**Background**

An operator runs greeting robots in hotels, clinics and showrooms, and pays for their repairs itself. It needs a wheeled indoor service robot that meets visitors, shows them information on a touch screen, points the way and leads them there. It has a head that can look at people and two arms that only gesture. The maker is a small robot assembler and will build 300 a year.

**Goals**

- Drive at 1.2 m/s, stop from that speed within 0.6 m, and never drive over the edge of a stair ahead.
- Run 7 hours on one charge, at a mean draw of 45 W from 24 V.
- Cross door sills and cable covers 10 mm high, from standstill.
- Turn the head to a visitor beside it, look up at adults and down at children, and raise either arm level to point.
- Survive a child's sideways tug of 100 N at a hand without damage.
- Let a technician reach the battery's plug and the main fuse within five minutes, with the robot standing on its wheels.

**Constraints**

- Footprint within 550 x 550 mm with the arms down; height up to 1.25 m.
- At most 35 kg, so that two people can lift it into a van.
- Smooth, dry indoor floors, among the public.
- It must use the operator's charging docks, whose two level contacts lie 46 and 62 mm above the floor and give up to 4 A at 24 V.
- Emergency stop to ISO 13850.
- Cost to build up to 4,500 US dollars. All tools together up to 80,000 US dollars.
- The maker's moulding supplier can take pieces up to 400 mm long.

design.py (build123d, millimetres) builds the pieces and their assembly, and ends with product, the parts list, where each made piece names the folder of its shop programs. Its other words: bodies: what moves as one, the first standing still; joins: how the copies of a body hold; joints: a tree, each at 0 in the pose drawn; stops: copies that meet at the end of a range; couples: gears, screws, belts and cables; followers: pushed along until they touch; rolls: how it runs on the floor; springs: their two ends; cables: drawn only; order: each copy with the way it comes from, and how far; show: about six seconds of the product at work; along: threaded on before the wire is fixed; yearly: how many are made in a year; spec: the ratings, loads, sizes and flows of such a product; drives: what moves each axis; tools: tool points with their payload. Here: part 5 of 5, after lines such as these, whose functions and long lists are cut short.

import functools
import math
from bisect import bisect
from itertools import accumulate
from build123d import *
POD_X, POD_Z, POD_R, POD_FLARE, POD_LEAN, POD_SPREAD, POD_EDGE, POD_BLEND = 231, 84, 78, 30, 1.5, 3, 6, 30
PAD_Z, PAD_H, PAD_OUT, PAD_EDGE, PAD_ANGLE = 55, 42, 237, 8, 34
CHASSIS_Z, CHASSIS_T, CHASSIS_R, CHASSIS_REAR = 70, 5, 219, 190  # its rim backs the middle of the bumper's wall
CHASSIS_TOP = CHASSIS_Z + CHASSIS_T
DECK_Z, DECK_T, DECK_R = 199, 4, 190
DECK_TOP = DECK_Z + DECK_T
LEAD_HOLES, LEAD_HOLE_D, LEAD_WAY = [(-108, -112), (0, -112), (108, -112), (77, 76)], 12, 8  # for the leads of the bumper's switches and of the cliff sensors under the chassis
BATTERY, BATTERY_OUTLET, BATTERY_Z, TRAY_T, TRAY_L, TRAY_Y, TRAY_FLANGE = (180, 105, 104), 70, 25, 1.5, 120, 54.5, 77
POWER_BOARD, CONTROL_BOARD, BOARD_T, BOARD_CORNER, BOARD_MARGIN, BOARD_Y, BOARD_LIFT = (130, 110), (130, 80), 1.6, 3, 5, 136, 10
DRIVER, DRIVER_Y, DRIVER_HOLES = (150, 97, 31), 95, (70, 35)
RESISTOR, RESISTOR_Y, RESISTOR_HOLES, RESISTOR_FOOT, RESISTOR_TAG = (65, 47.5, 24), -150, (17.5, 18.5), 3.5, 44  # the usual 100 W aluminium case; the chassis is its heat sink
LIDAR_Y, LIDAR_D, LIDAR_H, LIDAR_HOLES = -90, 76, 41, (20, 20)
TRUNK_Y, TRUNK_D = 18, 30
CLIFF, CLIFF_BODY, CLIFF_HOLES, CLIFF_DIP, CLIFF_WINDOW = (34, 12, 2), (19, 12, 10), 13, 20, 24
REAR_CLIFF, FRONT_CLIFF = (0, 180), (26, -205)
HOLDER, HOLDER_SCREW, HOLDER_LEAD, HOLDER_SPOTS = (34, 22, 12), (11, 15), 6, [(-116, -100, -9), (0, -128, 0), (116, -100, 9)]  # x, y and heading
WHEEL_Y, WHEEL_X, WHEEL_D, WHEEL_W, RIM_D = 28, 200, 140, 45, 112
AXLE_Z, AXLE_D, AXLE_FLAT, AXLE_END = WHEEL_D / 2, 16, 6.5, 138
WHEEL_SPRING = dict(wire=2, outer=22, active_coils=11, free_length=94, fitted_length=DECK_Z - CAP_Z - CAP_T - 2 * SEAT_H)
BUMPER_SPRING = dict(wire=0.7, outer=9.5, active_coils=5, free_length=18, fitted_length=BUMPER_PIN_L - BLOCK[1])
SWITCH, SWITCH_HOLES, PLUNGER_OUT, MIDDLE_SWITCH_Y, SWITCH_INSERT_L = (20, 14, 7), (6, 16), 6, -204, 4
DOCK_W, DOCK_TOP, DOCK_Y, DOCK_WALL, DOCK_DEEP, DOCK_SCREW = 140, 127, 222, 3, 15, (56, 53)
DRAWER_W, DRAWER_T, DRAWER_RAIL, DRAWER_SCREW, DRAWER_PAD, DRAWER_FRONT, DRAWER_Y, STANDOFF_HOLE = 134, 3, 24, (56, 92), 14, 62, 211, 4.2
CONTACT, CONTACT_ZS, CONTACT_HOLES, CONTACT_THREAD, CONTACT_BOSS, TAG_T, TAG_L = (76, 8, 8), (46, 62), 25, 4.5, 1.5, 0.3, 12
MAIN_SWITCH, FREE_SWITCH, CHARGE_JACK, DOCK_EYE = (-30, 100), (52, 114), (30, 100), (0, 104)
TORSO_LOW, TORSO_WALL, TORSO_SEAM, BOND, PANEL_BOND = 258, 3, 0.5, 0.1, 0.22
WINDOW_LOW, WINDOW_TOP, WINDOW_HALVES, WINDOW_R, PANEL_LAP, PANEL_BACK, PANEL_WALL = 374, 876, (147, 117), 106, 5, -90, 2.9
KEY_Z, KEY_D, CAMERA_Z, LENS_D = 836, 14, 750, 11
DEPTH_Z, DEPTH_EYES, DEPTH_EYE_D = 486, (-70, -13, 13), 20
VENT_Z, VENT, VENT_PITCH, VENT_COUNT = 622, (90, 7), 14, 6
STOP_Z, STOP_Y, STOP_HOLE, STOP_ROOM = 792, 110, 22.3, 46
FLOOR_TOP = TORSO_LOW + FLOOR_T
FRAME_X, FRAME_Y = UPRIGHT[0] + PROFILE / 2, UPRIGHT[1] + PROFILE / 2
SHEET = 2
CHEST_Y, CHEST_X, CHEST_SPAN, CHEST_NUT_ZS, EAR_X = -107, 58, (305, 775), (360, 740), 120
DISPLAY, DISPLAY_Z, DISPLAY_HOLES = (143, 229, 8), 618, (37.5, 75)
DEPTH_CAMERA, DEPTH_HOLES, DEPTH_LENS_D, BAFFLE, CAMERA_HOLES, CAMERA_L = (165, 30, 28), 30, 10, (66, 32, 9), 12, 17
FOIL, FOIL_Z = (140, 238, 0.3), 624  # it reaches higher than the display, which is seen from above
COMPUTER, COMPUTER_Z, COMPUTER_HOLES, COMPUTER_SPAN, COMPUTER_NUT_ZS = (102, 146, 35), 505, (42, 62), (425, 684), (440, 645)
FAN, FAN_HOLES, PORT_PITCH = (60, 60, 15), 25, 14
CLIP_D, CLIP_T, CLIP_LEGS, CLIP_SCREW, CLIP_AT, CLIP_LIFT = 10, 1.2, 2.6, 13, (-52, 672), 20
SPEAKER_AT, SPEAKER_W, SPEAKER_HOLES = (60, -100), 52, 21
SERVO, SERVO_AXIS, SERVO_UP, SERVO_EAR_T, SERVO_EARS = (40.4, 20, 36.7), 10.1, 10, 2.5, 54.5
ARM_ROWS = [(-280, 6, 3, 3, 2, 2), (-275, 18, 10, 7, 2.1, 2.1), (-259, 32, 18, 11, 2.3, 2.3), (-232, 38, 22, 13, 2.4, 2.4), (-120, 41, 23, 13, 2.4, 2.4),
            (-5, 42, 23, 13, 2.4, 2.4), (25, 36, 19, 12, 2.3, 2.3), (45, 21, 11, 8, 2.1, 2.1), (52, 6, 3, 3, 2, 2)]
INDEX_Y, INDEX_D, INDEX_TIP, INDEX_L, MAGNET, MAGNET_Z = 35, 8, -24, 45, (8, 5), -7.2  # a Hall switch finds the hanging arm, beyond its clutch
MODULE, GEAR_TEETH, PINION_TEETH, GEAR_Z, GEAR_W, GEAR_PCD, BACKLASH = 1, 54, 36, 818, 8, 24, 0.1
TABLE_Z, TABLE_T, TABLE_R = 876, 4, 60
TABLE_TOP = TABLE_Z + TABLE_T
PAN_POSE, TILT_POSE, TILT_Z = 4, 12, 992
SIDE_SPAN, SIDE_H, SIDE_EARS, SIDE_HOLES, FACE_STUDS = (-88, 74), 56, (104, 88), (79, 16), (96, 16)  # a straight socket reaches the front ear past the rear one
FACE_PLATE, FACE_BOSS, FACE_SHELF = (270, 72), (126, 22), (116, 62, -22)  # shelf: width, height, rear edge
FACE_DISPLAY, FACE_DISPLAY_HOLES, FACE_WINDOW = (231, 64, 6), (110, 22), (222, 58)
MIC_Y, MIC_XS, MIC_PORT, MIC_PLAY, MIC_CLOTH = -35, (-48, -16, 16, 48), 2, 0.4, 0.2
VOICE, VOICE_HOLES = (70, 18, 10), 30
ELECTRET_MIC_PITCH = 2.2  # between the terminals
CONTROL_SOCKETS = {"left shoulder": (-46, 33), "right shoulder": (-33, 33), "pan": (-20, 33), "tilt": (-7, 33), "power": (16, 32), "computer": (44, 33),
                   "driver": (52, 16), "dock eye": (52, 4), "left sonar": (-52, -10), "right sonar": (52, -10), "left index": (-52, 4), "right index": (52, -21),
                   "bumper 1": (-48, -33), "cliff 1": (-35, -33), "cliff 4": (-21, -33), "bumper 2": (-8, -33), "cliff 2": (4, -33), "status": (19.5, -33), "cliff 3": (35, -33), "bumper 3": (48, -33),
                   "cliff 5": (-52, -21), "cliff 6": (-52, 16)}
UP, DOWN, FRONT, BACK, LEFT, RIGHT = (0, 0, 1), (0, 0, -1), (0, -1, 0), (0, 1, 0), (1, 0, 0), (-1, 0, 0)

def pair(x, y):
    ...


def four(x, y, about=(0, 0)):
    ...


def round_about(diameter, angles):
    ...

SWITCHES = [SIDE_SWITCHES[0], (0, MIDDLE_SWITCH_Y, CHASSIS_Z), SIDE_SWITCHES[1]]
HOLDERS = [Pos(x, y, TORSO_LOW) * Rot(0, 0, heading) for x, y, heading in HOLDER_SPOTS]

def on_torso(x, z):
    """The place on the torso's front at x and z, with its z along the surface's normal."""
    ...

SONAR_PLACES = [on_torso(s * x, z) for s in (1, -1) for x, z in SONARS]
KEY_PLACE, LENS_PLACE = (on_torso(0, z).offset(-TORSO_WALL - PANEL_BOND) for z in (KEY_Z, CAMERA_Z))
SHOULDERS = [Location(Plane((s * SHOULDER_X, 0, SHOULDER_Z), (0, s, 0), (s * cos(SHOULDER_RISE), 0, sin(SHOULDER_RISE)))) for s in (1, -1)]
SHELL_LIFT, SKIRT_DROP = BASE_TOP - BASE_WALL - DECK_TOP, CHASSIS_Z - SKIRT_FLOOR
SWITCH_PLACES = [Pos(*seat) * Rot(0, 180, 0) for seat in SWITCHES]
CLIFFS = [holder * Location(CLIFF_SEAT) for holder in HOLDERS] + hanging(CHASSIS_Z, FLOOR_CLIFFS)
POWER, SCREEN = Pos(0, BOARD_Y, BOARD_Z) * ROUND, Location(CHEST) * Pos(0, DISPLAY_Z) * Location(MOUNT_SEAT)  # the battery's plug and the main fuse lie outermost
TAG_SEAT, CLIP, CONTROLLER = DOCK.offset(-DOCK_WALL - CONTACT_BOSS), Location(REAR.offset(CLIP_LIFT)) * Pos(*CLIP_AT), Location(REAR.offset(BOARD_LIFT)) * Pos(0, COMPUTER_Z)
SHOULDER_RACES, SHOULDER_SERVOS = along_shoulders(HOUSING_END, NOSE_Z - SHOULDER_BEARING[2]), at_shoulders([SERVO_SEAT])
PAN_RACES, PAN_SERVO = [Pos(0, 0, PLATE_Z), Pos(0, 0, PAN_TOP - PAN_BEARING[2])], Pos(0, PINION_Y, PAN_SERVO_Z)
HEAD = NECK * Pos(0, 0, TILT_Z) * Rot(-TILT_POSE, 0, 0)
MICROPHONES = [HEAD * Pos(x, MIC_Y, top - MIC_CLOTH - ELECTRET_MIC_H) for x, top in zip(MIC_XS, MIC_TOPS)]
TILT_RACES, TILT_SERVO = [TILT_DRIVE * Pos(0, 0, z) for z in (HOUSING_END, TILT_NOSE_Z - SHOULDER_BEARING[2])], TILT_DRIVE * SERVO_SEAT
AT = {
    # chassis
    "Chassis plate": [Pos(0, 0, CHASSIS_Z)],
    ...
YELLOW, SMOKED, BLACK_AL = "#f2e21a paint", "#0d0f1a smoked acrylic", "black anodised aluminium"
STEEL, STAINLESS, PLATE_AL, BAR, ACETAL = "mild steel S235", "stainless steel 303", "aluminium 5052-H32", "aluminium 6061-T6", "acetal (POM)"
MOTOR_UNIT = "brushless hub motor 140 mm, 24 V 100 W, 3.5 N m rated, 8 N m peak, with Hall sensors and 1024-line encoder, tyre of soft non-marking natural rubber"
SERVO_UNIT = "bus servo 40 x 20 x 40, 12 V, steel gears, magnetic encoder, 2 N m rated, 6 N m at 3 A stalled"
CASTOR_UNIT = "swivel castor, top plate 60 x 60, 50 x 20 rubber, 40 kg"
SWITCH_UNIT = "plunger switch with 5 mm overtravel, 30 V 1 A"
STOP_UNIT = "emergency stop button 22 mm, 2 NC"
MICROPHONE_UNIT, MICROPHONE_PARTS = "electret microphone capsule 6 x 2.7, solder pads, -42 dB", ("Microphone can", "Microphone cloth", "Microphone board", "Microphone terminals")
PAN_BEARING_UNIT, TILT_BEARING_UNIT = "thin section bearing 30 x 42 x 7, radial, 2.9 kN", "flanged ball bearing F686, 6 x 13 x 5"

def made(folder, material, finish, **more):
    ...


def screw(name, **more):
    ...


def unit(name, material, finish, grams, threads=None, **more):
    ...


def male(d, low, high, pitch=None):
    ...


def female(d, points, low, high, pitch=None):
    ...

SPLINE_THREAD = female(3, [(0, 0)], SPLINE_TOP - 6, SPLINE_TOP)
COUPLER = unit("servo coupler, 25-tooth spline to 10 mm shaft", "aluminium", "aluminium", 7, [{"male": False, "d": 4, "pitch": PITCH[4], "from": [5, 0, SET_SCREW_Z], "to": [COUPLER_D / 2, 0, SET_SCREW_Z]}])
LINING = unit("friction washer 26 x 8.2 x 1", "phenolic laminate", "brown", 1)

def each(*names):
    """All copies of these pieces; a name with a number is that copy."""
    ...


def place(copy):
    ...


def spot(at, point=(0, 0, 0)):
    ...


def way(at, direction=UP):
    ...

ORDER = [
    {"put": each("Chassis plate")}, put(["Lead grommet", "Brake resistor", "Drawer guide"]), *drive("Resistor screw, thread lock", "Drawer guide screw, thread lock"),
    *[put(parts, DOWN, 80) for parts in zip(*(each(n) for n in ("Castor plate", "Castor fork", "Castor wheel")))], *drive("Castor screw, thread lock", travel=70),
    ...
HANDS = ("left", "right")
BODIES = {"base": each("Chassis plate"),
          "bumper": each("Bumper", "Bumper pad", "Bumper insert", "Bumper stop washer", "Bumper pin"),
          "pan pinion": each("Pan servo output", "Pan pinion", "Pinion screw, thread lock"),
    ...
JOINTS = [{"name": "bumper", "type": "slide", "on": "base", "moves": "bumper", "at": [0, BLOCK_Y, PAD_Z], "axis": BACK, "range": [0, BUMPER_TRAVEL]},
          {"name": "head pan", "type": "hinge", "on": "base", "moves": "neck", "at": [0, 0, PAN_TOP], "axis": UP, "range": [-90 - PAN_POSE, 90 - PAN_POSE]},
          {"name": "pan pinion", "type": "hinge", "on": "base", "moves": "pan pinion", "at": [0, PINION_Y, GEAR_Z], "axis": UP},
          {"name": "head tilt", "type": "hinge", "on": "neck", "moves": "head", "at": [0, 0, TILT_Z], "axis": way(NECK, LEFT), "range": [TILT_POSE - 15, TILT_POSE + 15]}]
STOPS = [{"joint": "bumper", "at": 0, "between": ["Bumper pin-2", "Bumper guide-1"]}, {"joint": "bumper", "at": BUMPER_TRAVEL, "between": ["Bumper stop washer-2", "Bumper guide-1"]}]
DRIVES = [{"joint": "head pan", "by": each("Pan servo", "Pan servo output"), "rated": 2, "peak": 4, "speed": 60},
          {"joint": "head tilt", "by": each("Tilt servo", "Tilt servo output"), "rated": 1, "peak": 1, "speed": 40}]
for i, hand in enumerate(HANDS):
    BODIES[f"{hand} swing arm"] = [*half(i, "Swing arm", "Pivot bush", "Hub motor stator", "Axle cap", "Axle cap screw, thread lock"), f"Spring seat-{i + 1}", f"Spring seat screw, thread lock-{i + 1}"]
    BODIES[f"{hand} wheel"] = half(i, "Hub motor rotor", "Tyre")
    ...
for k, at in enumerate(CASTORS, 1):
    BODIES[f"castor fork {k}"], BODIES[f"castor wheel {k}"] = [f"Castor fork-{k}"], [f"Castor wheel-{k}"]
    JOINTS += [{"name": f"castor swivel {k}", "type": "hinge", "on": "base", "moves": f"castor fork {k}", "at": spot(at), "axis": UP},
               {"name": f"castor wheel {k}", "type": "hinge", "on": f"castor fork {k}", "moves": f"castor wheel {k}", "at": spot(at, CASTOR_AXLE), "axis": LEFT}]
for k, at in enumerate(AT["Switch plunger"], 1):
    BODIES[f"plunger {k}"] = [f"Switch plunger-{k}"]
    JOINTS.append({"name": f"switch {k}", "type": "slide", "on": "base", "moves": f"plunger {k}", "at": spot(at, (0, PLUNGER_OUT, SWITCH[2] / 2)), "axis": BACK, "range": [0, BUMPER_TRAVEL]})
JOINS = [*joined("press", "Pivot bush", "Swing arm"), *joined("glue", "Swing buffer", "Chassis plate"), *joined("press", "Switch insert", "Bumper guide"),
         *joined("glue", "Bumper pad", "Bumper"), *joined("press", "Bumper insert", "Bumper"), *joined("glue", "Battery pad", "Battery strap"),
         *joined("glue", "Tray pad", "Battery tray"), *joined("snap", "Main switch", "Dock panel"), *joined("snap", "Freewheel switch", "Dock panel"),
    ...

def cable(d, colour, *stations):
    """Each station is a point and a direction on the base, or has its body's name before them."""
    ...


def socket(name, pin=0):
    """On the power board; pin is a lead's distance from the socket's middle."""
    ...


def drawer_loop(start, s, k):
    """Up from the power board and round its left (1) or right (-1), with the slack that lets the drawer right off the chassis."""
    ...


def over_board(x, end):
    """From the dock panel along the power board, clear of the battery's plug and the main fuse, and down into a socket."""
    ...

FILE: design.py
def plug(name, s=-1, r=16):
    """Into a socket on the controller board, from below (-1) or from above (1)."""
    x, y = CONTROL_SOCKETS[name]
    return [station("base", CONTROLLER, (x, y + s * r, BOARD_T + 1 + r), (0, -s, 0)), station("base", CONTROLLER, (x, y, BOARD_T + 1), DOWN)]


def lane(k, z):
    """The trunk's k-th cable at height z: ten round one in the middle, and two thin ones outside them."""
    x, y = (round_about(16, range(0, 360, 36)) + [(0, 0)] + round_about(22, (234, 342)))[k]
    return (x, TRUNK_Y + y, z), UP


def trunk(k):
    """Up through deck and torso floor."""
    return [lane(k, 190), lane(k, FLOOR_TOP + 8)]


def riser(x, y, k):
    """Up through a hole in the chassis, over the battery and into the trunk."""
    return [((x, y, CHASSIS_Z), UP), ((x, y, 110), UP), ((x / 2, TRUNK_Y + (y - TRUNK_Y) / 2, 150), (-x, TRUNK_Y - y, 0)), *trunk(k)]


def to_controller(name, r=16):
    """Back under the computer plate and up to the controller."""
    x = -CONTROL_SOCKETS[name][0]
    return [((x / 2, FRAME_Y, 350), (x / 150, 0.7, 1)), ((x, FRAME_Y + 15 + r, COMPUTER_SPAN[0]), UP), *plug(name, -1, r)]


def clipped(k, s):
    """Up through the clip, where five cables lie close, and forward over the computer plate toward x = s."""
    x, y = round_about(CLIP_D - 3.6, range(0, 360, 72))[k]
    return [*[(spot(CLIP, (x, up, CLIP_D / 2 + CLIP_T + y)), UP) for up in (-20, 6)], ((20 + s / 2, 55, 725), ((s - 50) / 80, -1, 0.8))]


def port(k, s, pin=0):
    """Into the k-th socket from the middle of the computer's top (1) or bottom (-1)."""
    x, y, z = k * PORT_PITCH + pin, FRAME_Y - 14, COMPUTER_Z + s * (COMPUTER[1] / 2 - 3)
    return [((x, y - 2 * s - 2, z + s * 22), (0, 0.25 * (s > 0), -s)), ((x, y, z), (0, 0, -s))]


def spindle(x, y):
    """Down through the neck."""
    return [("neck", (x, y, TABLE_TOP + 25), DOWN), ("neck", (x, y, TABLE_Z), DOWN), ((x, y, GEAR_Z - 8), DOWN), ((2 * x, y, GEAR_Z - 70), DOWN)]


def backwards(stations):
    return [(*s[:-1], tuple(-v for v in s[-1])) for s in stations[::-1]]


def station(body, at, point, direction):
    return body, spot(at, point), way(at, direction)


SERVO_LEAD = (SERVO_AXIS, 0, SERVO_UP - SERVO[2] + 4)
DRIVER_PLUG_Y, DRIVER_PLUG_Z = DRIVER_Y - DRIVER[1] / 2 - 5, DECK_Z - 14
DOCK_IN, PAIR = DOCK_Y - DOCK_WALL, ((-1, "red"), (1, "black"))
FOIL_LEAD = Location(on_torso(45, FOIL_Z + FOIL[1] / 2 - 4).offset(-TORSO_WALL - PANEL_BOND - PANEL_WALL - BOND - FOIL[2]))
# Supply rails
#   24 V, 15 A fuse: battery -> power board. Charged at up to 4 A from the dock contacts or the socket, through diodes; the controller reads both inputs.
#   24 V drives, 12 A: two relays in series on the power board -> wheel driver, limited to 2 x 5 A from the supply -> each hub motor (three phases, Hall sensors and encoder in one cable).
#     Both coils are fed through the main switch, both contacts of the stop button and one pole of the freewheel switch. The controller closes each relay after a precharge, and reads the rail to find a welded contact.
#     The same line holds the driver's stop input. When it opens, the driver brakes at 2 m/s2, as in any stop, while a capacitor keeps the coils in for about a second; then they drop, whatever the controller does.
#     Dropped, the second relay puts the 100 W resistor across the rail, on which the hub motors brake through the driver's diodes, with or without supply.
#     The freewheel switch's other pole takes that resistor off, for wheeling the robot by hand.
#   12 V servos, 5 A, of which each may take 1.2 A: converter behind the relays -> controller board -> the two shoulder, pan and tilt servos, whose encoders answer on the same bus.
#   12 V logic, 3 A: converter behind the main switch -> computer -> displays, touch foil, cameras, lidar, voice module with its microphones, speakers, fan and power key.
#   5 V, 1 A: converter on the 12 V logic rail -> controller board -> bumper switches, cliff sensors, range sensors, index switches and dock receiver.
#   Data: computer - controller by UART, controller - wheel driver by RS485. There are no mechanical brakes.
CABLES = [
    *[cable(3.6, colour, *drawer_loop(socket("battery", -3.6 * s), 1, 2 * s), ((36, 10, 151 + 2 * s), FRONT), ((52, -8, 160 + 2 * s), (1, 0, 0.2)),
            ((BATTERY_OUTLET + 3.6 * s, 0, BATTERY_Z + BATTERY[2] + 6), DOWN)) for s, colour in PAIR],
    *[cable(3.4, colour, *drawer_loop(socket("driver", -3.6 * s), 1, 7 + 2 * s), ((15 - 2 * s, 8, 167), UP),
            ((15 - 2 * s, 28, DRIVER_PLUG_Z), BACK), ((15 - 2 * s, DRIVER_PLUG_Y, DRIVER_PLUG_Z), BACK)) for s, colour in PAIR],
    cable(3, "yellow", *drawer_loop(socket("halt"), -1, 14), ((-36, 12, 171), (0.4, 0, 1)), ((-24, 28, DRIVER_PLUG_Z), BACK), ((-24, DRIVER_PLUG_Y, DRIVER_PLUG_Z), BACK)),
    *[cable(2.5, colour, *drawer_loop(socket("brake", 2.5 * s), -1, -4 + 1.5 * s), ((-34 + 2 * s, -30, 143), FRONT), ((s * 40 - 12, -96, 122), (s, -1, -0.8)), ((s * 64, -136, 92), (0, -1, -0.4)),
            ((s * RESISTOR_TAG, RESISTOR_Y, CHASSIS_TOP + RESISTOR[2] / 2), (-s, 0, 0))) for s, colour in PAIR],
    cable(6, "grey", *drawer_loop(socket("controller"), -1, 9), *trunk(10), *to_controller("power", 22)),
    cable(3.5, "grey", *drawer_loop(socket("status"), 1, 12), *trunk(2), *to_controller("status")),
    cable(4, "red", *drawer_loop(socket("computer"), -1, 3), *trunk(4), *port(3, -1)),
    cable(3.5, "yellow", *drawer_loop(socket("stop"), 1, 15), *trunk(1), ((30, FRAME_Y, 350), (0.5, 0.7, 1)), ((68, 100, 470), UP), *clipped(0, 0), ((0, 40, STOP_Z - 22), UP), ((0, STOP_Y - 42, STOP_Z), BACK)),
    cable(2, "grey", ((0, DOCK_Y - 12, DOCK_EYE[1]), FRONT), *drawer_loop((0, 190, 0), -1, 17)[1:], *trunk(5), *to_controller("dock eye")),
    cable(3, "grey", ((-15, DRIVER_PLUG_Y, DRIVER_PLUG_Z), FRONT), ((-26, 26, 172), DOWN), ((-20, 14, 160), (0.6, -1, 0)), *trunk(6), *to_controller("driver")),
    cable(3.5, "blue", *backwards(plug("computer")), ((-20, 100, 420), DOWN), ((5, 72, 392), (0.3, -1, 0)), *port(1, -1)),
    *[cable(6, "black", (f"{hand} swing arm", (s * AXLE_END, WHEEL_Y, AXLE_Z), (-s, 0, 0)), (f"{hand} swing arm", (s * (AXLE_END - 21), WHEEL_Y, AXLE_Z + 21), UP),
            ((s * 112, -5, 149), (0, -0.7, 1)), ((s * 82, -16, 183), (-s, 0, 0.2)), ((s * 45, 22, DRIVER_PLUG_Z), BACK), ((s * 45, DRIVER_PLUG_Y, DRIVER_PLUG_Z), BACK)) for hand, s in zip(HANDS, (1, -1))],
    *[cable(2, "grey", station("base", switch, (0, PLUNGER_OUT + SWITCH[1], SWITCH[2] / 2), BACK), (((seat[0] + hole[0]) / 2, hole[1] - 14, min(seat[2] - 3, 56)), (hole[0] - seat[0], 20, 0)),
            *riser(*hole, k), *to_controller(f"bumper {n}")) for n, switch, seat, hole, k in zip((1, 2, 3), SWITCH_PLACES, SWITCHES, LEAD_HOLES, (7, 9, 0))],
    cable(2.6, "grey", ((0, REAR_CLIFF[1] - CLIFF_BODY[1] / 2, CHASSIS_Z - 6), FRONT), ((30, 115, 60), (1, -1, 0)), ((64, 83, 56), (1, -0.5, 0)), *riser(*LEAD_HOLES[3], 3), *to_controller("cliff 4")),
    *[cable(2.6, "grey", ((s * (FRONT_CLIFF[0] - 7), FRONT_CLIFF[1] + CLIFF_BODY[1] / 2, CHASSIS_Z - 6), BACK), ((s * 13, -182, 58), (-s * 0.2, 1, -0.2)), ((s * 4, LEAD_HOLES[1][1] - 14, 56), BACK),
            *riser(s * 2.4, LEAD_HOLES[1][1], k), *to_controller(f"cliff {n}")) for s, k, n in ((-1, 11, 6), (1, 12, 5))],
    *[cable(2.6, "grey", station("base", sensor, (0, 0, 0), DOWN), station("base", holder, (0, HOLDER_LEAD, 2), UP), ((x * 0.92 - 4, y + 30, 285), BACK), ((x * 0.88 - 16 * (x == 0), -20, 292), BACK),
            *to_controller(f"cliff {n}")) for n, sensor, holder, (x, y, _) in zip((1, 2, 3), CLIFFS, HOLDERS, HOLDER_SPOTS)],
    *[cable(2.5, colour, ((s * (CONTACT_HOLES - TAG_L + 1.5), DOCK_IN - CONTACT_BOSS - 1, z), (-s, -0.3, 0.7)), ((s * 11, DOCK_IN - 4, z + 13), UP), ((s * 12, DOCK_IN - 4, 88), UP), ((s * 12, DRAWER_Y - 4, 99), (0, -1, 0.6)),
            *over_board(5 + 1.5 * s, socket("dock", -2 * s))) for s, z, colour in zip((-1, 1), CONTACT_ZS, ("black", "red"))],
    *[cable(2, colour, ((s * pins - at[0], DOCK_Y - deep, at[1]), FRONT), *over_board(x + 1.2 * s, socket(name, 2 * s)))
      for name, at, deep, pins, x in (("jack", CHARGE_JACK, 13, 1.8, -12), ("switch", MAIN_SWITCH, 17, 3.5, 11)) for s, colour in PAIR],
    *[cable(2, colour, ((s * 3.5 - FREE_SWITCH[0], DOCK_Y - 17, FREE_SWITCH[1] + pole * 3.5), FRONT), *over_board(-26 + 1.2 * s - 2.4 * pole, socket("freewheel", 4 * pole + 2 * s)))
      for pole, colour in ((-1, "yellow"), (1, "blue")) for s in (-1, 1)],
    cable(3.5, "black", ((0, LIDAR_Y + LIDAR_D / 2, DECK_TOP + 6), BACK), ((2, -10, DECK_TOP + 6), BACK), lane(8, 235), lane(8, FLOOR_TOP + 8), *port(0, -1)),
    *[cable(3, "black", *backwards(plug(f"{hand} shoulder", 1)), *clipped(k, s * 34), ((s * 34, 6, 768), UP), ((s * 54, 3, 790), (s, 0, 0)), station("base", servo, SERVO_LEAD, RIGHT))
      for hand, s, k, servo in zip(HANDS, (1, -1), (4, 1), SHOULDER_SERVOS)],
    cable(3, "black", *backwards(plug("pan", 1)), *clipped(3, 34), ((34, -36, 760), (0, -0.3, 1)), station("base", PAN_SERVO, SERVO_LEAD, RIGHT)),
    cable(3, "black", *backwards(plug("tilt", 1)), *clipped(2, 10), *backwards(spindle(4.5, 0))[1:], ("neck", (-28, -10, 955), UP), ("neck", (-30, -16, TILT_Z + 12), UP),
          ("neck", (-22, -8, TILT_Z + 25), (1, 1, 0)), station("neck", TILT_SERVO, SERVO_LEAD, RIGHT)),
    *[cable(3, "grey", station("base", switch, (0, 0, -INDEX_L), DOWN), ((s * 72, 24, 785), (-s * 0.5, 1, -0.5)), ((s * 64, 80, 720), (0, 0.6, -1)), ((s * 66, 102, 600), DOWN), *plug(f"{hand} index", 1))
      for hand, s, switch in zip(HANDS, (1, -1), AT["Index switch"])],
    *[cable(2.5, "grey", station("base", Location(lower), (0, 0, -13), DOWN), ((s * 125, -25, 438), BACK), ((s * 115, 60, 440), BACK), ((s * 78, 96, 452), (-s, 0, 0.4)), *plug(f"{hand} sonar"))
      for hand, s, lower in zip(HANDS, (1, -1), SONAR_PLACES[1::2])],
    *[cable(2, "grey", station("base", Location(lower), (0, 0, -13), DOWN), ("base", spot(Location(lower), (0, 0, -30))[:2] + [456], UP), station("base", Location(upper), (0, 0, -13), UP))
      for upper, lower in zip(SONAR_PLACES[::2], SONAR_PLACES[1::2])],
    *[cable(1.6, colour, ((x + s, y + 20, FLOOR_TOP + 20), BACK), ((x * 0.6 + s, -35, 305), (-x / 150, 1, 0.8)), *port(k, -1, s))
      for (x, y), k in zip(pair(*SPEAKER_AT), (-2, -1)) for s, colour in PAIR],
    *[cable(1.4, colour, ((15 + s, FRAME_Y + 9, VENT_Z - FAN[0] / 2), DOWN), ((22 + s, 108, 540), DOWN), ((26 + s, 108, 440), DOWN), ((28 + s, FRAME_Y + 8, 397), FRONT), *port(2, -1, s)) for s, colour in PAIR],
    cable(5, "black", station("base", SCREEN, (0, 0, 0), DOWN), ((0, 10, DISPLAY_Z + 8), BACK), *port(0, 1)),
    cable(2, "black", station("base", FOIL_LEAD, (0, 0, 0), DOWN), ((45, -119, 750), UP), ((45, -116, 772), UP), ((45, -102, 786), BACK), ((45, -80, 760), (0, 0.3, -1)), *port(2, 1)),
    cable(3.5, "black", ((0, CHEST_Y, DEPTH_Z), BACK), ((16, -50, DEPTH_Z + 30), (0, 0.6, 1)), ((16, 15, DISPLAY_Z + 4), BACK), *port(1, 1)),
    cable(3, "black", ((0, CHEST_Y, CAMERA_Z), BACK), ((-4, -80, CAMERA_Z), BACK), ((-14, -30, 700), (0, 0.7, -1)), *port(-1, 1)),
    cable(2, "white", station("base", Location(KEY_PLACE), (0, 0, -9), DOWN), ((-4, -88, 805), (0, 0.3, -1)), ((-18, -55, 760), (0, 0.7, -1)), *port(-2, 1)),
    cable(5, "black", station("head", HEAD, (0, SIDE_SPAN[0] - SHEET, 0), BACK), station("head", HEAD, (-4, -66, 0), BACK), ("neck", (-6, -32, 962), DOWN), *spindle(-2.5, -3.5), *port(3, 1)),
    cable(3.5, "black", station("head", HEAD, (0, MIC_Y + 9, FACE_SHELF[1] + 5), BACK), station("head", HEAD, (-10, 28, 40), DOWN), ("neck", (-12, 28, 965), DOWN), *spindle(-2.5, 4), *port(-3, 1)),
    *[cable(0.9, colour, station("head", capsule, (s * ELECTRET_MIC_PITCH / 2, 0, 0), DOWN), station("head", HEAD, ((x + to) / 2 + s, MIC_Y + 10, 80), (to - x, 25, -5)),
            station("head", HEAD, (to + s, MIC_Y + 21, 73), DOWN), station("head", HEAD, (to + s, MIC_Y + VOICE[1] / 2, FACE_SHELF[1] + VOICE[2] / 2), FRONT))
      for x, capsule, to in zip(MIC_XS, MICROPHONES, (-20, -10, 10, 20)) for s, colour in PAIR],
]

product = {
    "name": "Indoor service robot",
    "yearly": 300,
    "pieces": {
        "Chassis plate": made("chassis_plate", STEEL, "black paint"),
        "Castor plate": unit(CASTOR_UNIT, "zinc steel", "zinc steel", 86),
        "Castor fork": unit(CASTOR_UNIT, "zinc steel", "zinc steel", 93),
        "Castor wheel": unit(CASTOR_UNIT, "rubber", "grey rubber", 33),
        "Castor screw, thread lock": screw("ISO7380 M5x8"),
        "Deck post": made("deck_post", BAR, "aluminium"),
        "Post foot screw, thread lock": screw("ISO7380 M5x16"),
        "Pivot block": made("pivot_block", BAR, "aluminium"),
        "Pivot block screw, thread lock": screw("ISO7380 M5x12"),
        "Pivot shaft": made("pivot_shaft", STAINLESS, "stainless steel"),
        "Pivot set screw, thread lock": screw("ISO4026 M5x6"),
        "Swing buffer": made("swing_buffer", "rubber NBR", "black rubber"),
        "Swing arm": made("swing_arm", BAR, "aluminium"),
        "Pivot bush": unit("flanged plain bush 12 x 14 x 12, flange 20, plastic", "acetal (POM)", "grey plastic", 1),
        "Pivot washer": unit("large or penny washer ISO7093 M6, 18 x 1.6, zinc steel", "steel", "zinc steel", 2.8),
        "Pivot screw, thread lock": screw("ISO7380 M6x16"),
        "Hub motor stator": unit(MOTOR_UNIT, "steel", "steel", 1150),
        "Hub motor rotor": unit(MOTOR_UNIT, "aluminium", "black paint", 800),
        "Tyre": unit(MOTOR_UNIT, "rubber", "black rubber", 280),
        "Axle cap": made("axle_cap", STEEL, "zinc steel"),
        "Axle cap screw, thread lock": screw("ISO4762 M5x20"),
        "Spring seat": made("spring_seat", ACETAL, "white plastic"),
        "Spring seat screw, thread lock": screw("ISO4762 M5x40"),
        "Wheel spring": made("wheel_spring", "spring steel", "steel"),
        "Bumper guide": made("bumper_guide", "PA12", "black plastic"),
        "Bumper guide screw, thread lock": screw("ISO7380 M4x10"),
        "Switch insert": screw("INSERT M2x4"),
        "Bumper switch": unit(SWITCH_UNIT, "PA6", "black plastic", 4),
        "Switch plunger": unit(SWITCH_UNIT, "acetal (POM)", "red plastic", 0.2),
        "Switch screw, thread lock": screw("ISO4762 M2x10"),
        "Bumper": made("bumper", "ABS", YELLOW),
        "Bumper pad": made("bumper_pad", "rubber EPDM", "black rubber"),
        "Bumper insert": screw("INSERT M5x8"),
        "Bumper stop washer": unit("large or penny washer ISO7093 M5, 15 x 1, zinc steel", "steel", "zinc steel", 1.2),
        "Bumper spring": made("bumper_spring", "spring steel", "steel"),
        "Bumper pin": unit("shoulder screw 6 x 40, M5, ISO 7379, 12.9", "steel", "blackened steel", 12, male(5, -9.5, 0)),
        "Cliff holder": made("cliff_holder", "PA12", "black plastic"),
        "Cliff holder screw": screw("TAPPING 2.9x9.5"),
        "Cliff sensor": unit("laser time-of-flight cliff sensor, beam 3 degrees, range 0.03 to 4 m, 5 V 40 mA", "ABS", "black plastic", 4),
        "Cliff sensor screw": screw("TAPPING 2.9x9.5"),
        "Rear sensor screw, nylon patch": screw("ISO7380 M3x6"),
        "Front sensor screw, nylon patch": screw("ISO7380 M3x6"),
        "Brake resistor": unit("wirewound resistor in an aluminium case, 1.5 ohm, 100 W on a heat sink", "aluminium", "gold anodised aluminium", 115),
        "Resistor screw, thread lock": screw("ISO7380 M4x8"),
        "Drawer guide": made("drawer_guide", "PA12", "black plastic"),
        "Drawer guide screw, thread lock": screw("ISO7380 M4x12"),
        "Drawer stop screw, nylon patch": screw("ISO7380 M4x8"),
        "Drawer": made("drawer", PLATE_AL, "aluminium"),
        "Drawer standoff": screw("STANDOFF M3x10"),
        "Drawer screw": screw("TAPPING 2.9x9.5"),
        "Power board": made("power_board", "FR4", "green"),
        "Power board screw": screw("ISO7380 M3x6"),
        "Board standoff": unit("hexagon standoff M3 x 10, male 6", "brass", "brass", 2, male(3, -6, 0) + female(3, [(0, 0)], 1.5, BOARD_LIFT)),
        "Board standoff nut, thread lock": screw("ISO4032 M3"),
        "Controller board": made("controller_board", "FR4", "green"),
        "Board screw": screw("ISO7380 M3x6"),
        "Battery tray": made("battery_tray", "steel DC01", "zinc steel"),
        "Tray screw, thread lock": screw("ISO7380 M4x6"),
        "Tray nut": screw("CLINCH M4"),
        "Tray pad": made("tray_pad", "foam", "black foam"),
        "Battery": unit("lithium battery pack 24 V 15 Ah, with protection board and thermistor", "PVC", "blue plastic", 3000),
        "Battery pad": made("battery_pad", "foam", "black foam"),
        "Battery strap": made("battery_strap", "steel DC01", "zinc steel"),
        "Strap screw, thread lock": screw("ISO7380 M4x6"),
        "Dock panel": made("dock_panel", "PA12", "black plastic"),
        "Dock contact": made("dock_contact", "brass C360", "nickel"),
        "Solder tag": unit("solder tag M3, straight", "brass, tinned", "tinned", 0.1),
        "Contact screw": screw("ISO7380 M3x8"),
        "Main switch": unit("rocker switch 21 x 15, 24 V 10 A", "PA6", "black plastic", 5),
        "Freewheel switch": unit("rocker switch 21 x 15, two poles, 24 V 10 A", "PA6", "black plastic", 6),
        "Charge socket": unit("DC panel socket 5.5 x 2.1, M8 x 1, 5 A", "brass", "nickel", 4, male(8, -8, 0, 1)),
        "Charge socket nut": screw("ISO4035 M8x1"),
        "Dock receiver": unit("infrared docking receiver 5 V", "PC", "dark red plastic", 3),
        "Dock panel screw, nylon patch": screw("ISO7380 M4x10"),
        "Deck": made("deck", PLATE_AL, "aluminium"),
        "Wheel driver": unit("two-channel brushless servo driver 24 V 2 x 15 A, RS485", "aluminium", "black paint", 430),
        "Driver screw, thread lock": screw("ISO7380 M4x8"),
        "Lidar": unit("2D lidar 12 m, 5 V 2.5 W, USB", "ABS", "black plastic", 190, female(3, four(*LIDAR_HOLES), 0, 6)),
        "Lidar screw": screw("ISO7380 M3x8"),
        "Grommet": unit("rubber grommet for a 30 mm hole, 30 x 25, 4 mm panel", "rubber", "black rubber", 3),
        "Lead grommet": unit("push-in rubber grommet for a 12 mm hole, 12 x 8, 5 mm panel", "rubber", "black rubber", 1),
        "Waist post": made("waist_post", "free-cutting steel 11SMnPb30", "blackened steel"),
        "Waist foot screw, thread lock": screw("ISO7380 M6x16"),
        "Shell standoff": unit("hexagon standoff M4 x 8, male 8", "brass", "brass", 3, male(4, -8, 0) + female(4, [(0, 0)], 1.5, SHELL_LIFT)),
        "Deck screw, thread lock": screw("ISO7380 M5x16"),
        "Skirt standoff": unit("hexagon standoff M4 x 50, male 8", "brass", "brass", 17, male(4, -8, 0) + female(4, [(0, 0)], SKIRT_DROP - 10, SKIRT_DROP)),
        "Skirt": made("skirt", "ABS", "black plastic"),
        "Skirt washer": screw("ISO7089 M4"),
        "Skirt screw, nylon patch": screw("ISO7380 M4x8"),
        "Base shell": made("base_shell", "ABS", YELLOW),
        "Wheel trim": made("wheel_trim", "ABS", "black plastic"),
        "Base shell washer": screw("ISO7089 M4"),
        "Base shell screw, nylon patch": screw("ISO7380 M4x8"),
        "Slot liner": made("slot_liner", "ABS", "black plastic"),
        "Liner washer": screw("ISO7089 M4", finish="blackened steel"),
        "Liner screw, nylon patch": screw("ISO7380 M4x10", finish="blackened steel"),
        "Torso floor": made("torso_floor", PLATE_AL, BLACK_AL),
        "Upright": made("upright", "aluminium 6063-T6", "aluminium"),
        "Upright foot screw, thread lock": screw("ISO7380 M5x16"),
        "Speaker": unit("full-range loudspeaker 52 x 52, 4 ohm, 5 W", "steel", "zinc steel", 110),
        "Speaker screw": screw("ISO7380 M3x6"),
        "Waist screw, thread lock": screw("ISO7380 M6x16"),
        "Slot nut": unit("T-slot nut for 20 mm profile, slot 6, M4, with spring ball", "steel", "zinc steel", 3, female(4, [(0, 0)], -3.3, 1)),
        "Chest plate": made("chest_plate", PLATE_AL, "aluminium"),
        "Chest display": unit("10.1 inch display 12 V 5 W, HDMI", "glass", "black glass", 380, female(3, four(*DISPLAY_HOLES), 0, 5)),
        "Display mount": made("display_mount", "PA12", "black plastic"),
        "Display screw": screw("ISO7380 M3x8"),
        "Display mount screw": screw("TAPPING 2.9x9.5"),
        "Depth camera": unit("depth camera 5 V 2.4 W, USB", "ABS", "black plastic", 200, female(3, pair(DEPTH_HOLES, 0), 0, 5)),
        "Depth baffle": made("depth_baffle", "foam", "black foam"),
        "Camera": unit("camera module 5 V 1 W, USB", "ABS", "black plastic", 20, female(3, pair(CAMERA_HOLES, 0), 0, 5)),
        "Chest unit screw": screw("ISO7380 M3x6"),
        "Chest plate washer": screw("ISO7089 M4"),
        "Chest plate screw, thread lock": screw("ISO7380 M4x8"),
        "Computer plate": made("computer_plate", PLATE_AL, "aluminium"),
        "Computer": unit("embedded computer 12 V 15 W, with Wi-Fi and audio amplifier", "aluminium", "dark grey paint", 560, female(3, four(*COMPUTER_HOLES), 0, 5)),
        "Computer screw": screw("ISO7380 M3x6"),
        "Fan": unit("fan 60 x 15, 12 V 1 W", "PBT-GF30", "black plastic", 35),
        "Fan nut": screw("CLINCH M4"),
        "Fan screw, thread lock": screw("ISO7380 M4x20"),
        "Clip standoff": unit("hexagon standoff M4 x 20, male 8", "brass", "brass", 7, male(4, -8, 0) + female(4, [(0, 0)], CLIP_LIFT - 10, CLIP_LIFT)),
        "Clip nut": screw("ISO10511 M4"),
        "Trunk clip": unit("nylon P-clip 10 mm, 10 wide, M4, black", "PA6", "black plastic", 0.85, flexible=True),
        "Clip washer": screw("ISO7089 M4"),
        "Clip screw": screw("ISO7380 M4x8"),
        "Computer plate washer": screw("ISO7089 M4"),
        "Computer plate screw, thread lock": screw("ISO7380 M4x8"),
        "Shoulder plate": made("shoulder_plate", PLATE_AL, "aluminium"),
        "Stop switch": unit(STOP_UNIT, "PA6", "grey plastic", 42, male(22, 0, 8, 1.5) + female(12, [(0, 0)], -6, 8, 1)),
        "Stop button collar": unit("fixing collar M22 x 1.5 for the stop button", "PA6", "black plastic", 4, female(22, [(0, 0)], 0, 11, 1.5)),
        "Stop button head": unit("mushroom head 40 mm, twist release, for the stop button", "PA6", "red plastic", 14, male(12, 0, 8, 1)),
        "Upright screw, thread lock": screw("ISO7380 M5x16"),
        "Shoulder bracket": made("shoulder_bracket", PLATE_AL, "aluminium"),
        "Bracket washer": screw("ISO7089 M4"),
        "Bracket screw, thread lock": screw("ISO7380 M4x10"),
        "Shoulder housing": made("shoulder_housing", BAR, BLACK_AL),
        "Shoulder bearing outer ring": screw("BEARING 6900"),
        "Shoulder bearing inner ring": screw("BEARING 6900"),
        "Shoulder cradle": made("shoulder_cradle", "PA12", "grey plastic"),
        "Cradle insert": screw("INSERT M4x8"),
        "Shoulder housing screw": screw("ISO7380 M4x16"),
        "Shoulder shaft": made("shoulder_shaft", "alloy steel 42CrMo4", "blackened steel"),
        "Servo coupler": COUPLER,
        "Coupler set screw, thread lock": screw("ISO4026 M4x5"),
        "Shoulder servo": unit(SERVO_UNIT, "aluminium", "black plastic", 72),
        "Shoulder servo output": unit(SERVO_UNIT, "steel", "steel", 1.2, SPLINE_THREAD),
        "Shoulder servo screw": screw("TAPPING 2.9x9.5"),
        "Clutch plate": made("clutch_plate", "stainless steel 304", "stainless steel"),
        "Clutch lining": LINING,
        "Inner clutch lining": unit("friction washer 22 x 13 x 1", "phenolic laminate", "brown", 0.4),
        "Arm hub": made("arm_hub", BAR, "aluminium"),
        "Hub boss": made("hub_boss", BAR, "aluminium"),
        "Hub bush": unit("wrapped composite bush 12 x 14 x 12", "mild steel strip with sintered bronze and PTFE lining", "tin-plated steel", 3.7),
        "Hub boss screw, thread lock": screw("ISO7380 M3x10"),
        "Disc spring": unit("disc spring DIN 2093 A, 16 x 8.2 x 0.9, 1010 N", "spring steel", "blackened steel", 1),
        "Clutch nut": screw("ISO7040 M8"),
        "Index switch": unit("Hall proximity switch M8 x 1, 45 long, 5 V 10 mA", "brass", "nickel", 12, male(INDEX_D, -INDEX_L, -2, 1)),
        "Index switch nut": screw("ISO4035 M8x1"),
        "Arm inner shell": made("arm_inner_shell", "ABS", YELLOW),
        "Index magnet": screw("MAGNET 8x5"),
        "Arm hub screw": screw("TAPPING 2.9x13"),
        "Arm outer shell": made("arm_outer_shell", "ABS", YELLOW),
        "Arm screw": screw("TAPPING 2.9x9.5"),
        "Pan housing": made("pan_housing", BAR, "aluminium"),
        "Pan bearing outer ring": unit(PAN_BEARING_UNIT, "bearing steel", "steel", 16),
        "Pan bearing inner ring": unit(PAN_BEARING_UNIT, "bearing steel", "steel", 10),
        "Pan bearing spacer": made("pan_bearing_spacer", BAR, "aluminium"),
        "Pan housing screw, thread lock": screw("ISO7380 M4x8"),

        "Pan spindle": made("pan_spindle", BAR, "aluminium"),
        "Pan gear": made("pan_gear", "steel C45", "blackened steel"),
        "Pan gear screw, thread lock": screw("ISO7380 M3x10"),
        "Cable sleeve": made("cable_sleeve", "PA12", "grey plastic"),
        "Pan cradle": made("pan_cradle", "PA12", "grey plastic"),
        "Pan servo": unit(SERVO_UNIT, "aluminium", "black plastic", 72),
        "Pan servo output": unit(SERVO_UNIT, "steel", "steel", 1.2, SPLINE_THREAD),
        "Pan servo screw": screw("TAPPING 2.9x9.5"),
        "Pan pinion": unit("servo gear, module 1, 36 teeth, 25-tooth spline", "brass", "brass", 65),
        "Pinion screw, thread lock": screw("ISO7380 M3x6"),
        "Pan cradle screw": screw("TAPPING 2.9x13"),
        "Turntable": made("turntable", PLATE_AL, BLACK_AL),
        "Turntable screw, thread lock": screw("ISO7380 M3x8"),
        "Neck collar": made("neck_collar", "ABS", YELLOW),
        "Collar washer": screw("ISO7089 M4"),
        "Collar screw, nylon patch": screw("ISO7380 M4x8"),
        "Neck hood": made("neck_hood", "PA12", "black plastic"),
        "Pan stop pin": made("pan_stop_pin", STAINLESS, "stainless steel"),
        "Pan stop screw, thread lock": screw("ISO7380 M6x12"),
        "Servo cheek": made("servo_cheek", PLATE_AL, BLACK_AL),
        "Bearing cheek": made("bearing_cheek", PLATE_AL, BLACK_AL),
        "Cheek screw, thread lock": screw("ISO7380 M4x8"),
        "Tilt bearing outer ring": unit(TILT_BEARING_UNIT, "bearing steel", "steel", 2),
        "Tilt bearing inner ring": unit(TILT_BEARING_UNIT, "bearing steel", "steel", 1),
        "Tilt stop pin": made("tilt_stop_pin", STAINLESS, "stainless steel"),
        "Tilt stop screw, thread lock": screw("ISO7380 M6x12"),
        "Tilt housing": made("tilt_housing", BAR, BLACK_AL),
        "Tilt drive bearing outer ring": screw("BEARING 6900"),
        "Tilt drive bearing inner ring": screw("BEARING 6900"),
        "Tilt cradle": made("shoulder_cradle", "PA12", "grey plastic"),
        "Tilt cradle insert": screw("INSERT M4x8"),
        "Tilt housing screw": screw("ISO7380 M4x16"),
        "Tilt servo": unit(SERVO_UNIT, "aluminium", "black plastic", 72),
        "Tilt servo output": unit(SERVO_UNIT, "steel", "steel", 1.2, SPLINE_THREAD),
        "Tilt servo screw": screw("TAPPING 2.9x9.5"),
        "Tilt shaft": made("tilt_shaft", "alloy steel 42CrMo4", "blackened steel"),
        "Tilt coupler": COUPLER,
        "Tilt set screw, thread lock": screw("ISO4026 M4x5"),
        "Tilt clutch plate": made("clutch_plate", "stainless steel 304", "stainless steel"),
        "Tilt clutch lining": LINING,
        "Tilt disc spring": unit("disc spring DIN 2093 B, 16 x 8.2 x 0.6, 410 N", "spring steel", "blackened steel", 0.7, flexible=True),
        "Tilt clutch nut": screw("ISO7040 M8"),
        "Tilt trunnion": made("tilt_trunnion", STAINLESS, "stainless steel"),
        "Head side": made("head_side", PLATE_AL, BLACK_AL),
        "Head side nut": screw("CLINCH M4"),
        "Trunnion screw, thread lock": screw("ISO7380 M3x6"),
        "Face plate": made("face_plate", PLATE_AL, BLACK_AL),
        "Face display": unit("8.8 inch bar display 5 V 2 W, micro-HDMI", "glass", "black glass", 150, female(3, four(*FACE_DISPLAY_HOLES), 0, 5)),
        "Face display screw": screw("ISO7380 M3x6"),
        "Voice module": unit("voice module for four microphones, 5 V, USB", "ABS", "black plastic", 15, female(3, pair(VOICE_HOLES, 0), 0, 5)),
        "Voice module screw": screw("ISO7380 M3x6"),
        "Microphone holder": made("microphone_holder", "PA12", "black plastic"),
        "Microphone can": unit(MICROPHONE_UNIT, "aluminium", "aluminium", 0.16),
        "Microphone cloth": unit(MICROPHONE_UNIT, "polyester cloth", "black", 0.001),
        "Microphone board": unit(MICROPHONE_UNIT, "glass epoxy board", "green", 0.084),
        "Microphone terminals": unit(MICROPHONE_UNIT, "tinned copper", "tin", 0.004),
        "Face plate stud": screw("STUD M4x10"),
        "Face plate nut": screw("ISO10511 M4"),
        "Head front": made("head_front", "ABS", YELLOW, inside="black plastic"),
        "Visor": made("visor", "acrylic", SMOKED),
        "Head strip": made("head_strip", "PA12", "grey plastic"),
        "Head front screw": screw("TAPPING 2.9x9.5"),
        "Head back": made("head_back", "ABS", YELLOW, inside="black plastic"),
        "Head back screw, nylon patch": screw("ISO7380 M4x8"),
        "Torso front": made("torso_front", "ABS", YELLOW),
        "Chest panel": made("chest_panel", "acrylic", SMOKED),
        "Power key": unit("touch key 14 mm with lit ring, 5 V", "PC", "white plastic", 3),
        "Camera window": unit("coated glass window 11 x 2.5", "glass", "light grey glass", 1),
        "Depth window": unit("infrared-coated glass window 20 x 2.5", "glass", "black glass", 2),
        "Touch foil": unit("projected-capacitive touch foil 10.1 inch, 5 V 0.5 W, USB", "PET", "clear", 14, flexible=True),
        "Range sensor": unit("ultrasonic range sensor 40 kHz, 5 V, in a 19 mm sleeve", "PBT-GF30", "black plastic", 6),
        "Front rib": made("front_rib", "PA12", "grey plastic"),
        "Left block": made("left_block", "PA12", "grey plastic"),
        "Right block": made("right_block", "PA12", "grey plastic"),
        "Shell insert": screw("INSERT M4x8"),
        "Torso front screw": screw("ISO7380 M4x10"),
        "Left comb": made("left_comb", "ABS", "black plastic"),
        "Right comb": made("right_comb", "ABS", "black plastic"),
        "Torso back": made("torso_back", "ABS", YELLOW),
        "Lower back rib": made("lower_back_rib", "PA12", "grey plastic"),
        "Upper back rib": made("upper_back_rib", "PA12", "grey plastic"),
        "Torso back screw": screw("ISO7380 M4x12"),
    },
    "bodies": BODIES,
    "joins": JOINS,
    "joints": JOINTS,
    "stops": STOPS,
    "drives": DRIVES,
    "couples": [{"follows": "pan pinion", "drive": "head pan", "ratio": -GEAR_TEETH / PINION_TEETH, "between": each("Pan pinion", "Pan gear")}],
    "followers": [{"joint": f"switch {k}", "between": [f"Switch plunger-{k}", "Bumper-1"], "toward": -1} for k in (1, 2, 3)],
    "springs": [*[{"copy": copy, "from": [f"{HANDS[k]} swing arm", spot(place(copy))], "to": ["base", spot(place(copy), (0, 0, WHEEL_SPRING["fitted_length"]))]} for k, copy in enumerate(each("Wheel spring"))],
                *[{"copy": copy, "from": ["bumper", spot(place(copy))], "to": ["base", spot(place(copy), (0, 0, BUMPER_SPRING["fitted_length"]))]} for copy in each("Bumper spring")]],
    "rolls": {"along": FRONT, "wheels": [["left wheel", "Tyre-1"], ["right wheel", "Tyre-2"], *[[f"castor wheel {k}", f"Castor wheel-{k}"] for k in (1, 2, 3, 4)]]},
    "tools": [{"on": copy, "at": spot(place(copy), (0, ARM_ROWS[1][0], 5)), "payload_kg": 0} for copy in each("Arm outer shell")],
    "cables": CABLES,
    "order": ORDER,
    "show": [{"move": {"roll": 450, "head tilt": 14}, "seconds": 1.6},
             {"move": {"head pan": -45, "right shoulder": 85}, "seconds": 1.2},
             {"move": {"head tilt": 26, "right shoulder": 50}, "seconds": 0.7},
             {"move": {"head pan": 45, "head tilt": 6, "left shoulder": 88, "right shoulder": -15}, "seconds": 1.7},
             {"move": {"roll": 0, "head pan": 0, "head tilt": 0, "left shoulder": 0, "right shoulder": 0}, "seconds": 1.6}],
    "spec": {"grams": 30000, "size": [2 * POD_X + 6, 2 * PAD_OUT - 7, 1095], "volts": 24, "watts": 45, "run_hours": 7,
             "loads": [{"on": "Arm outer shell-1", "newtons": 100, "way": LEFT, "at": spot(SHOULDERS[0], (0, ARM_ROWS[2][0], 5))}]},  # a child's tug at the hand
}
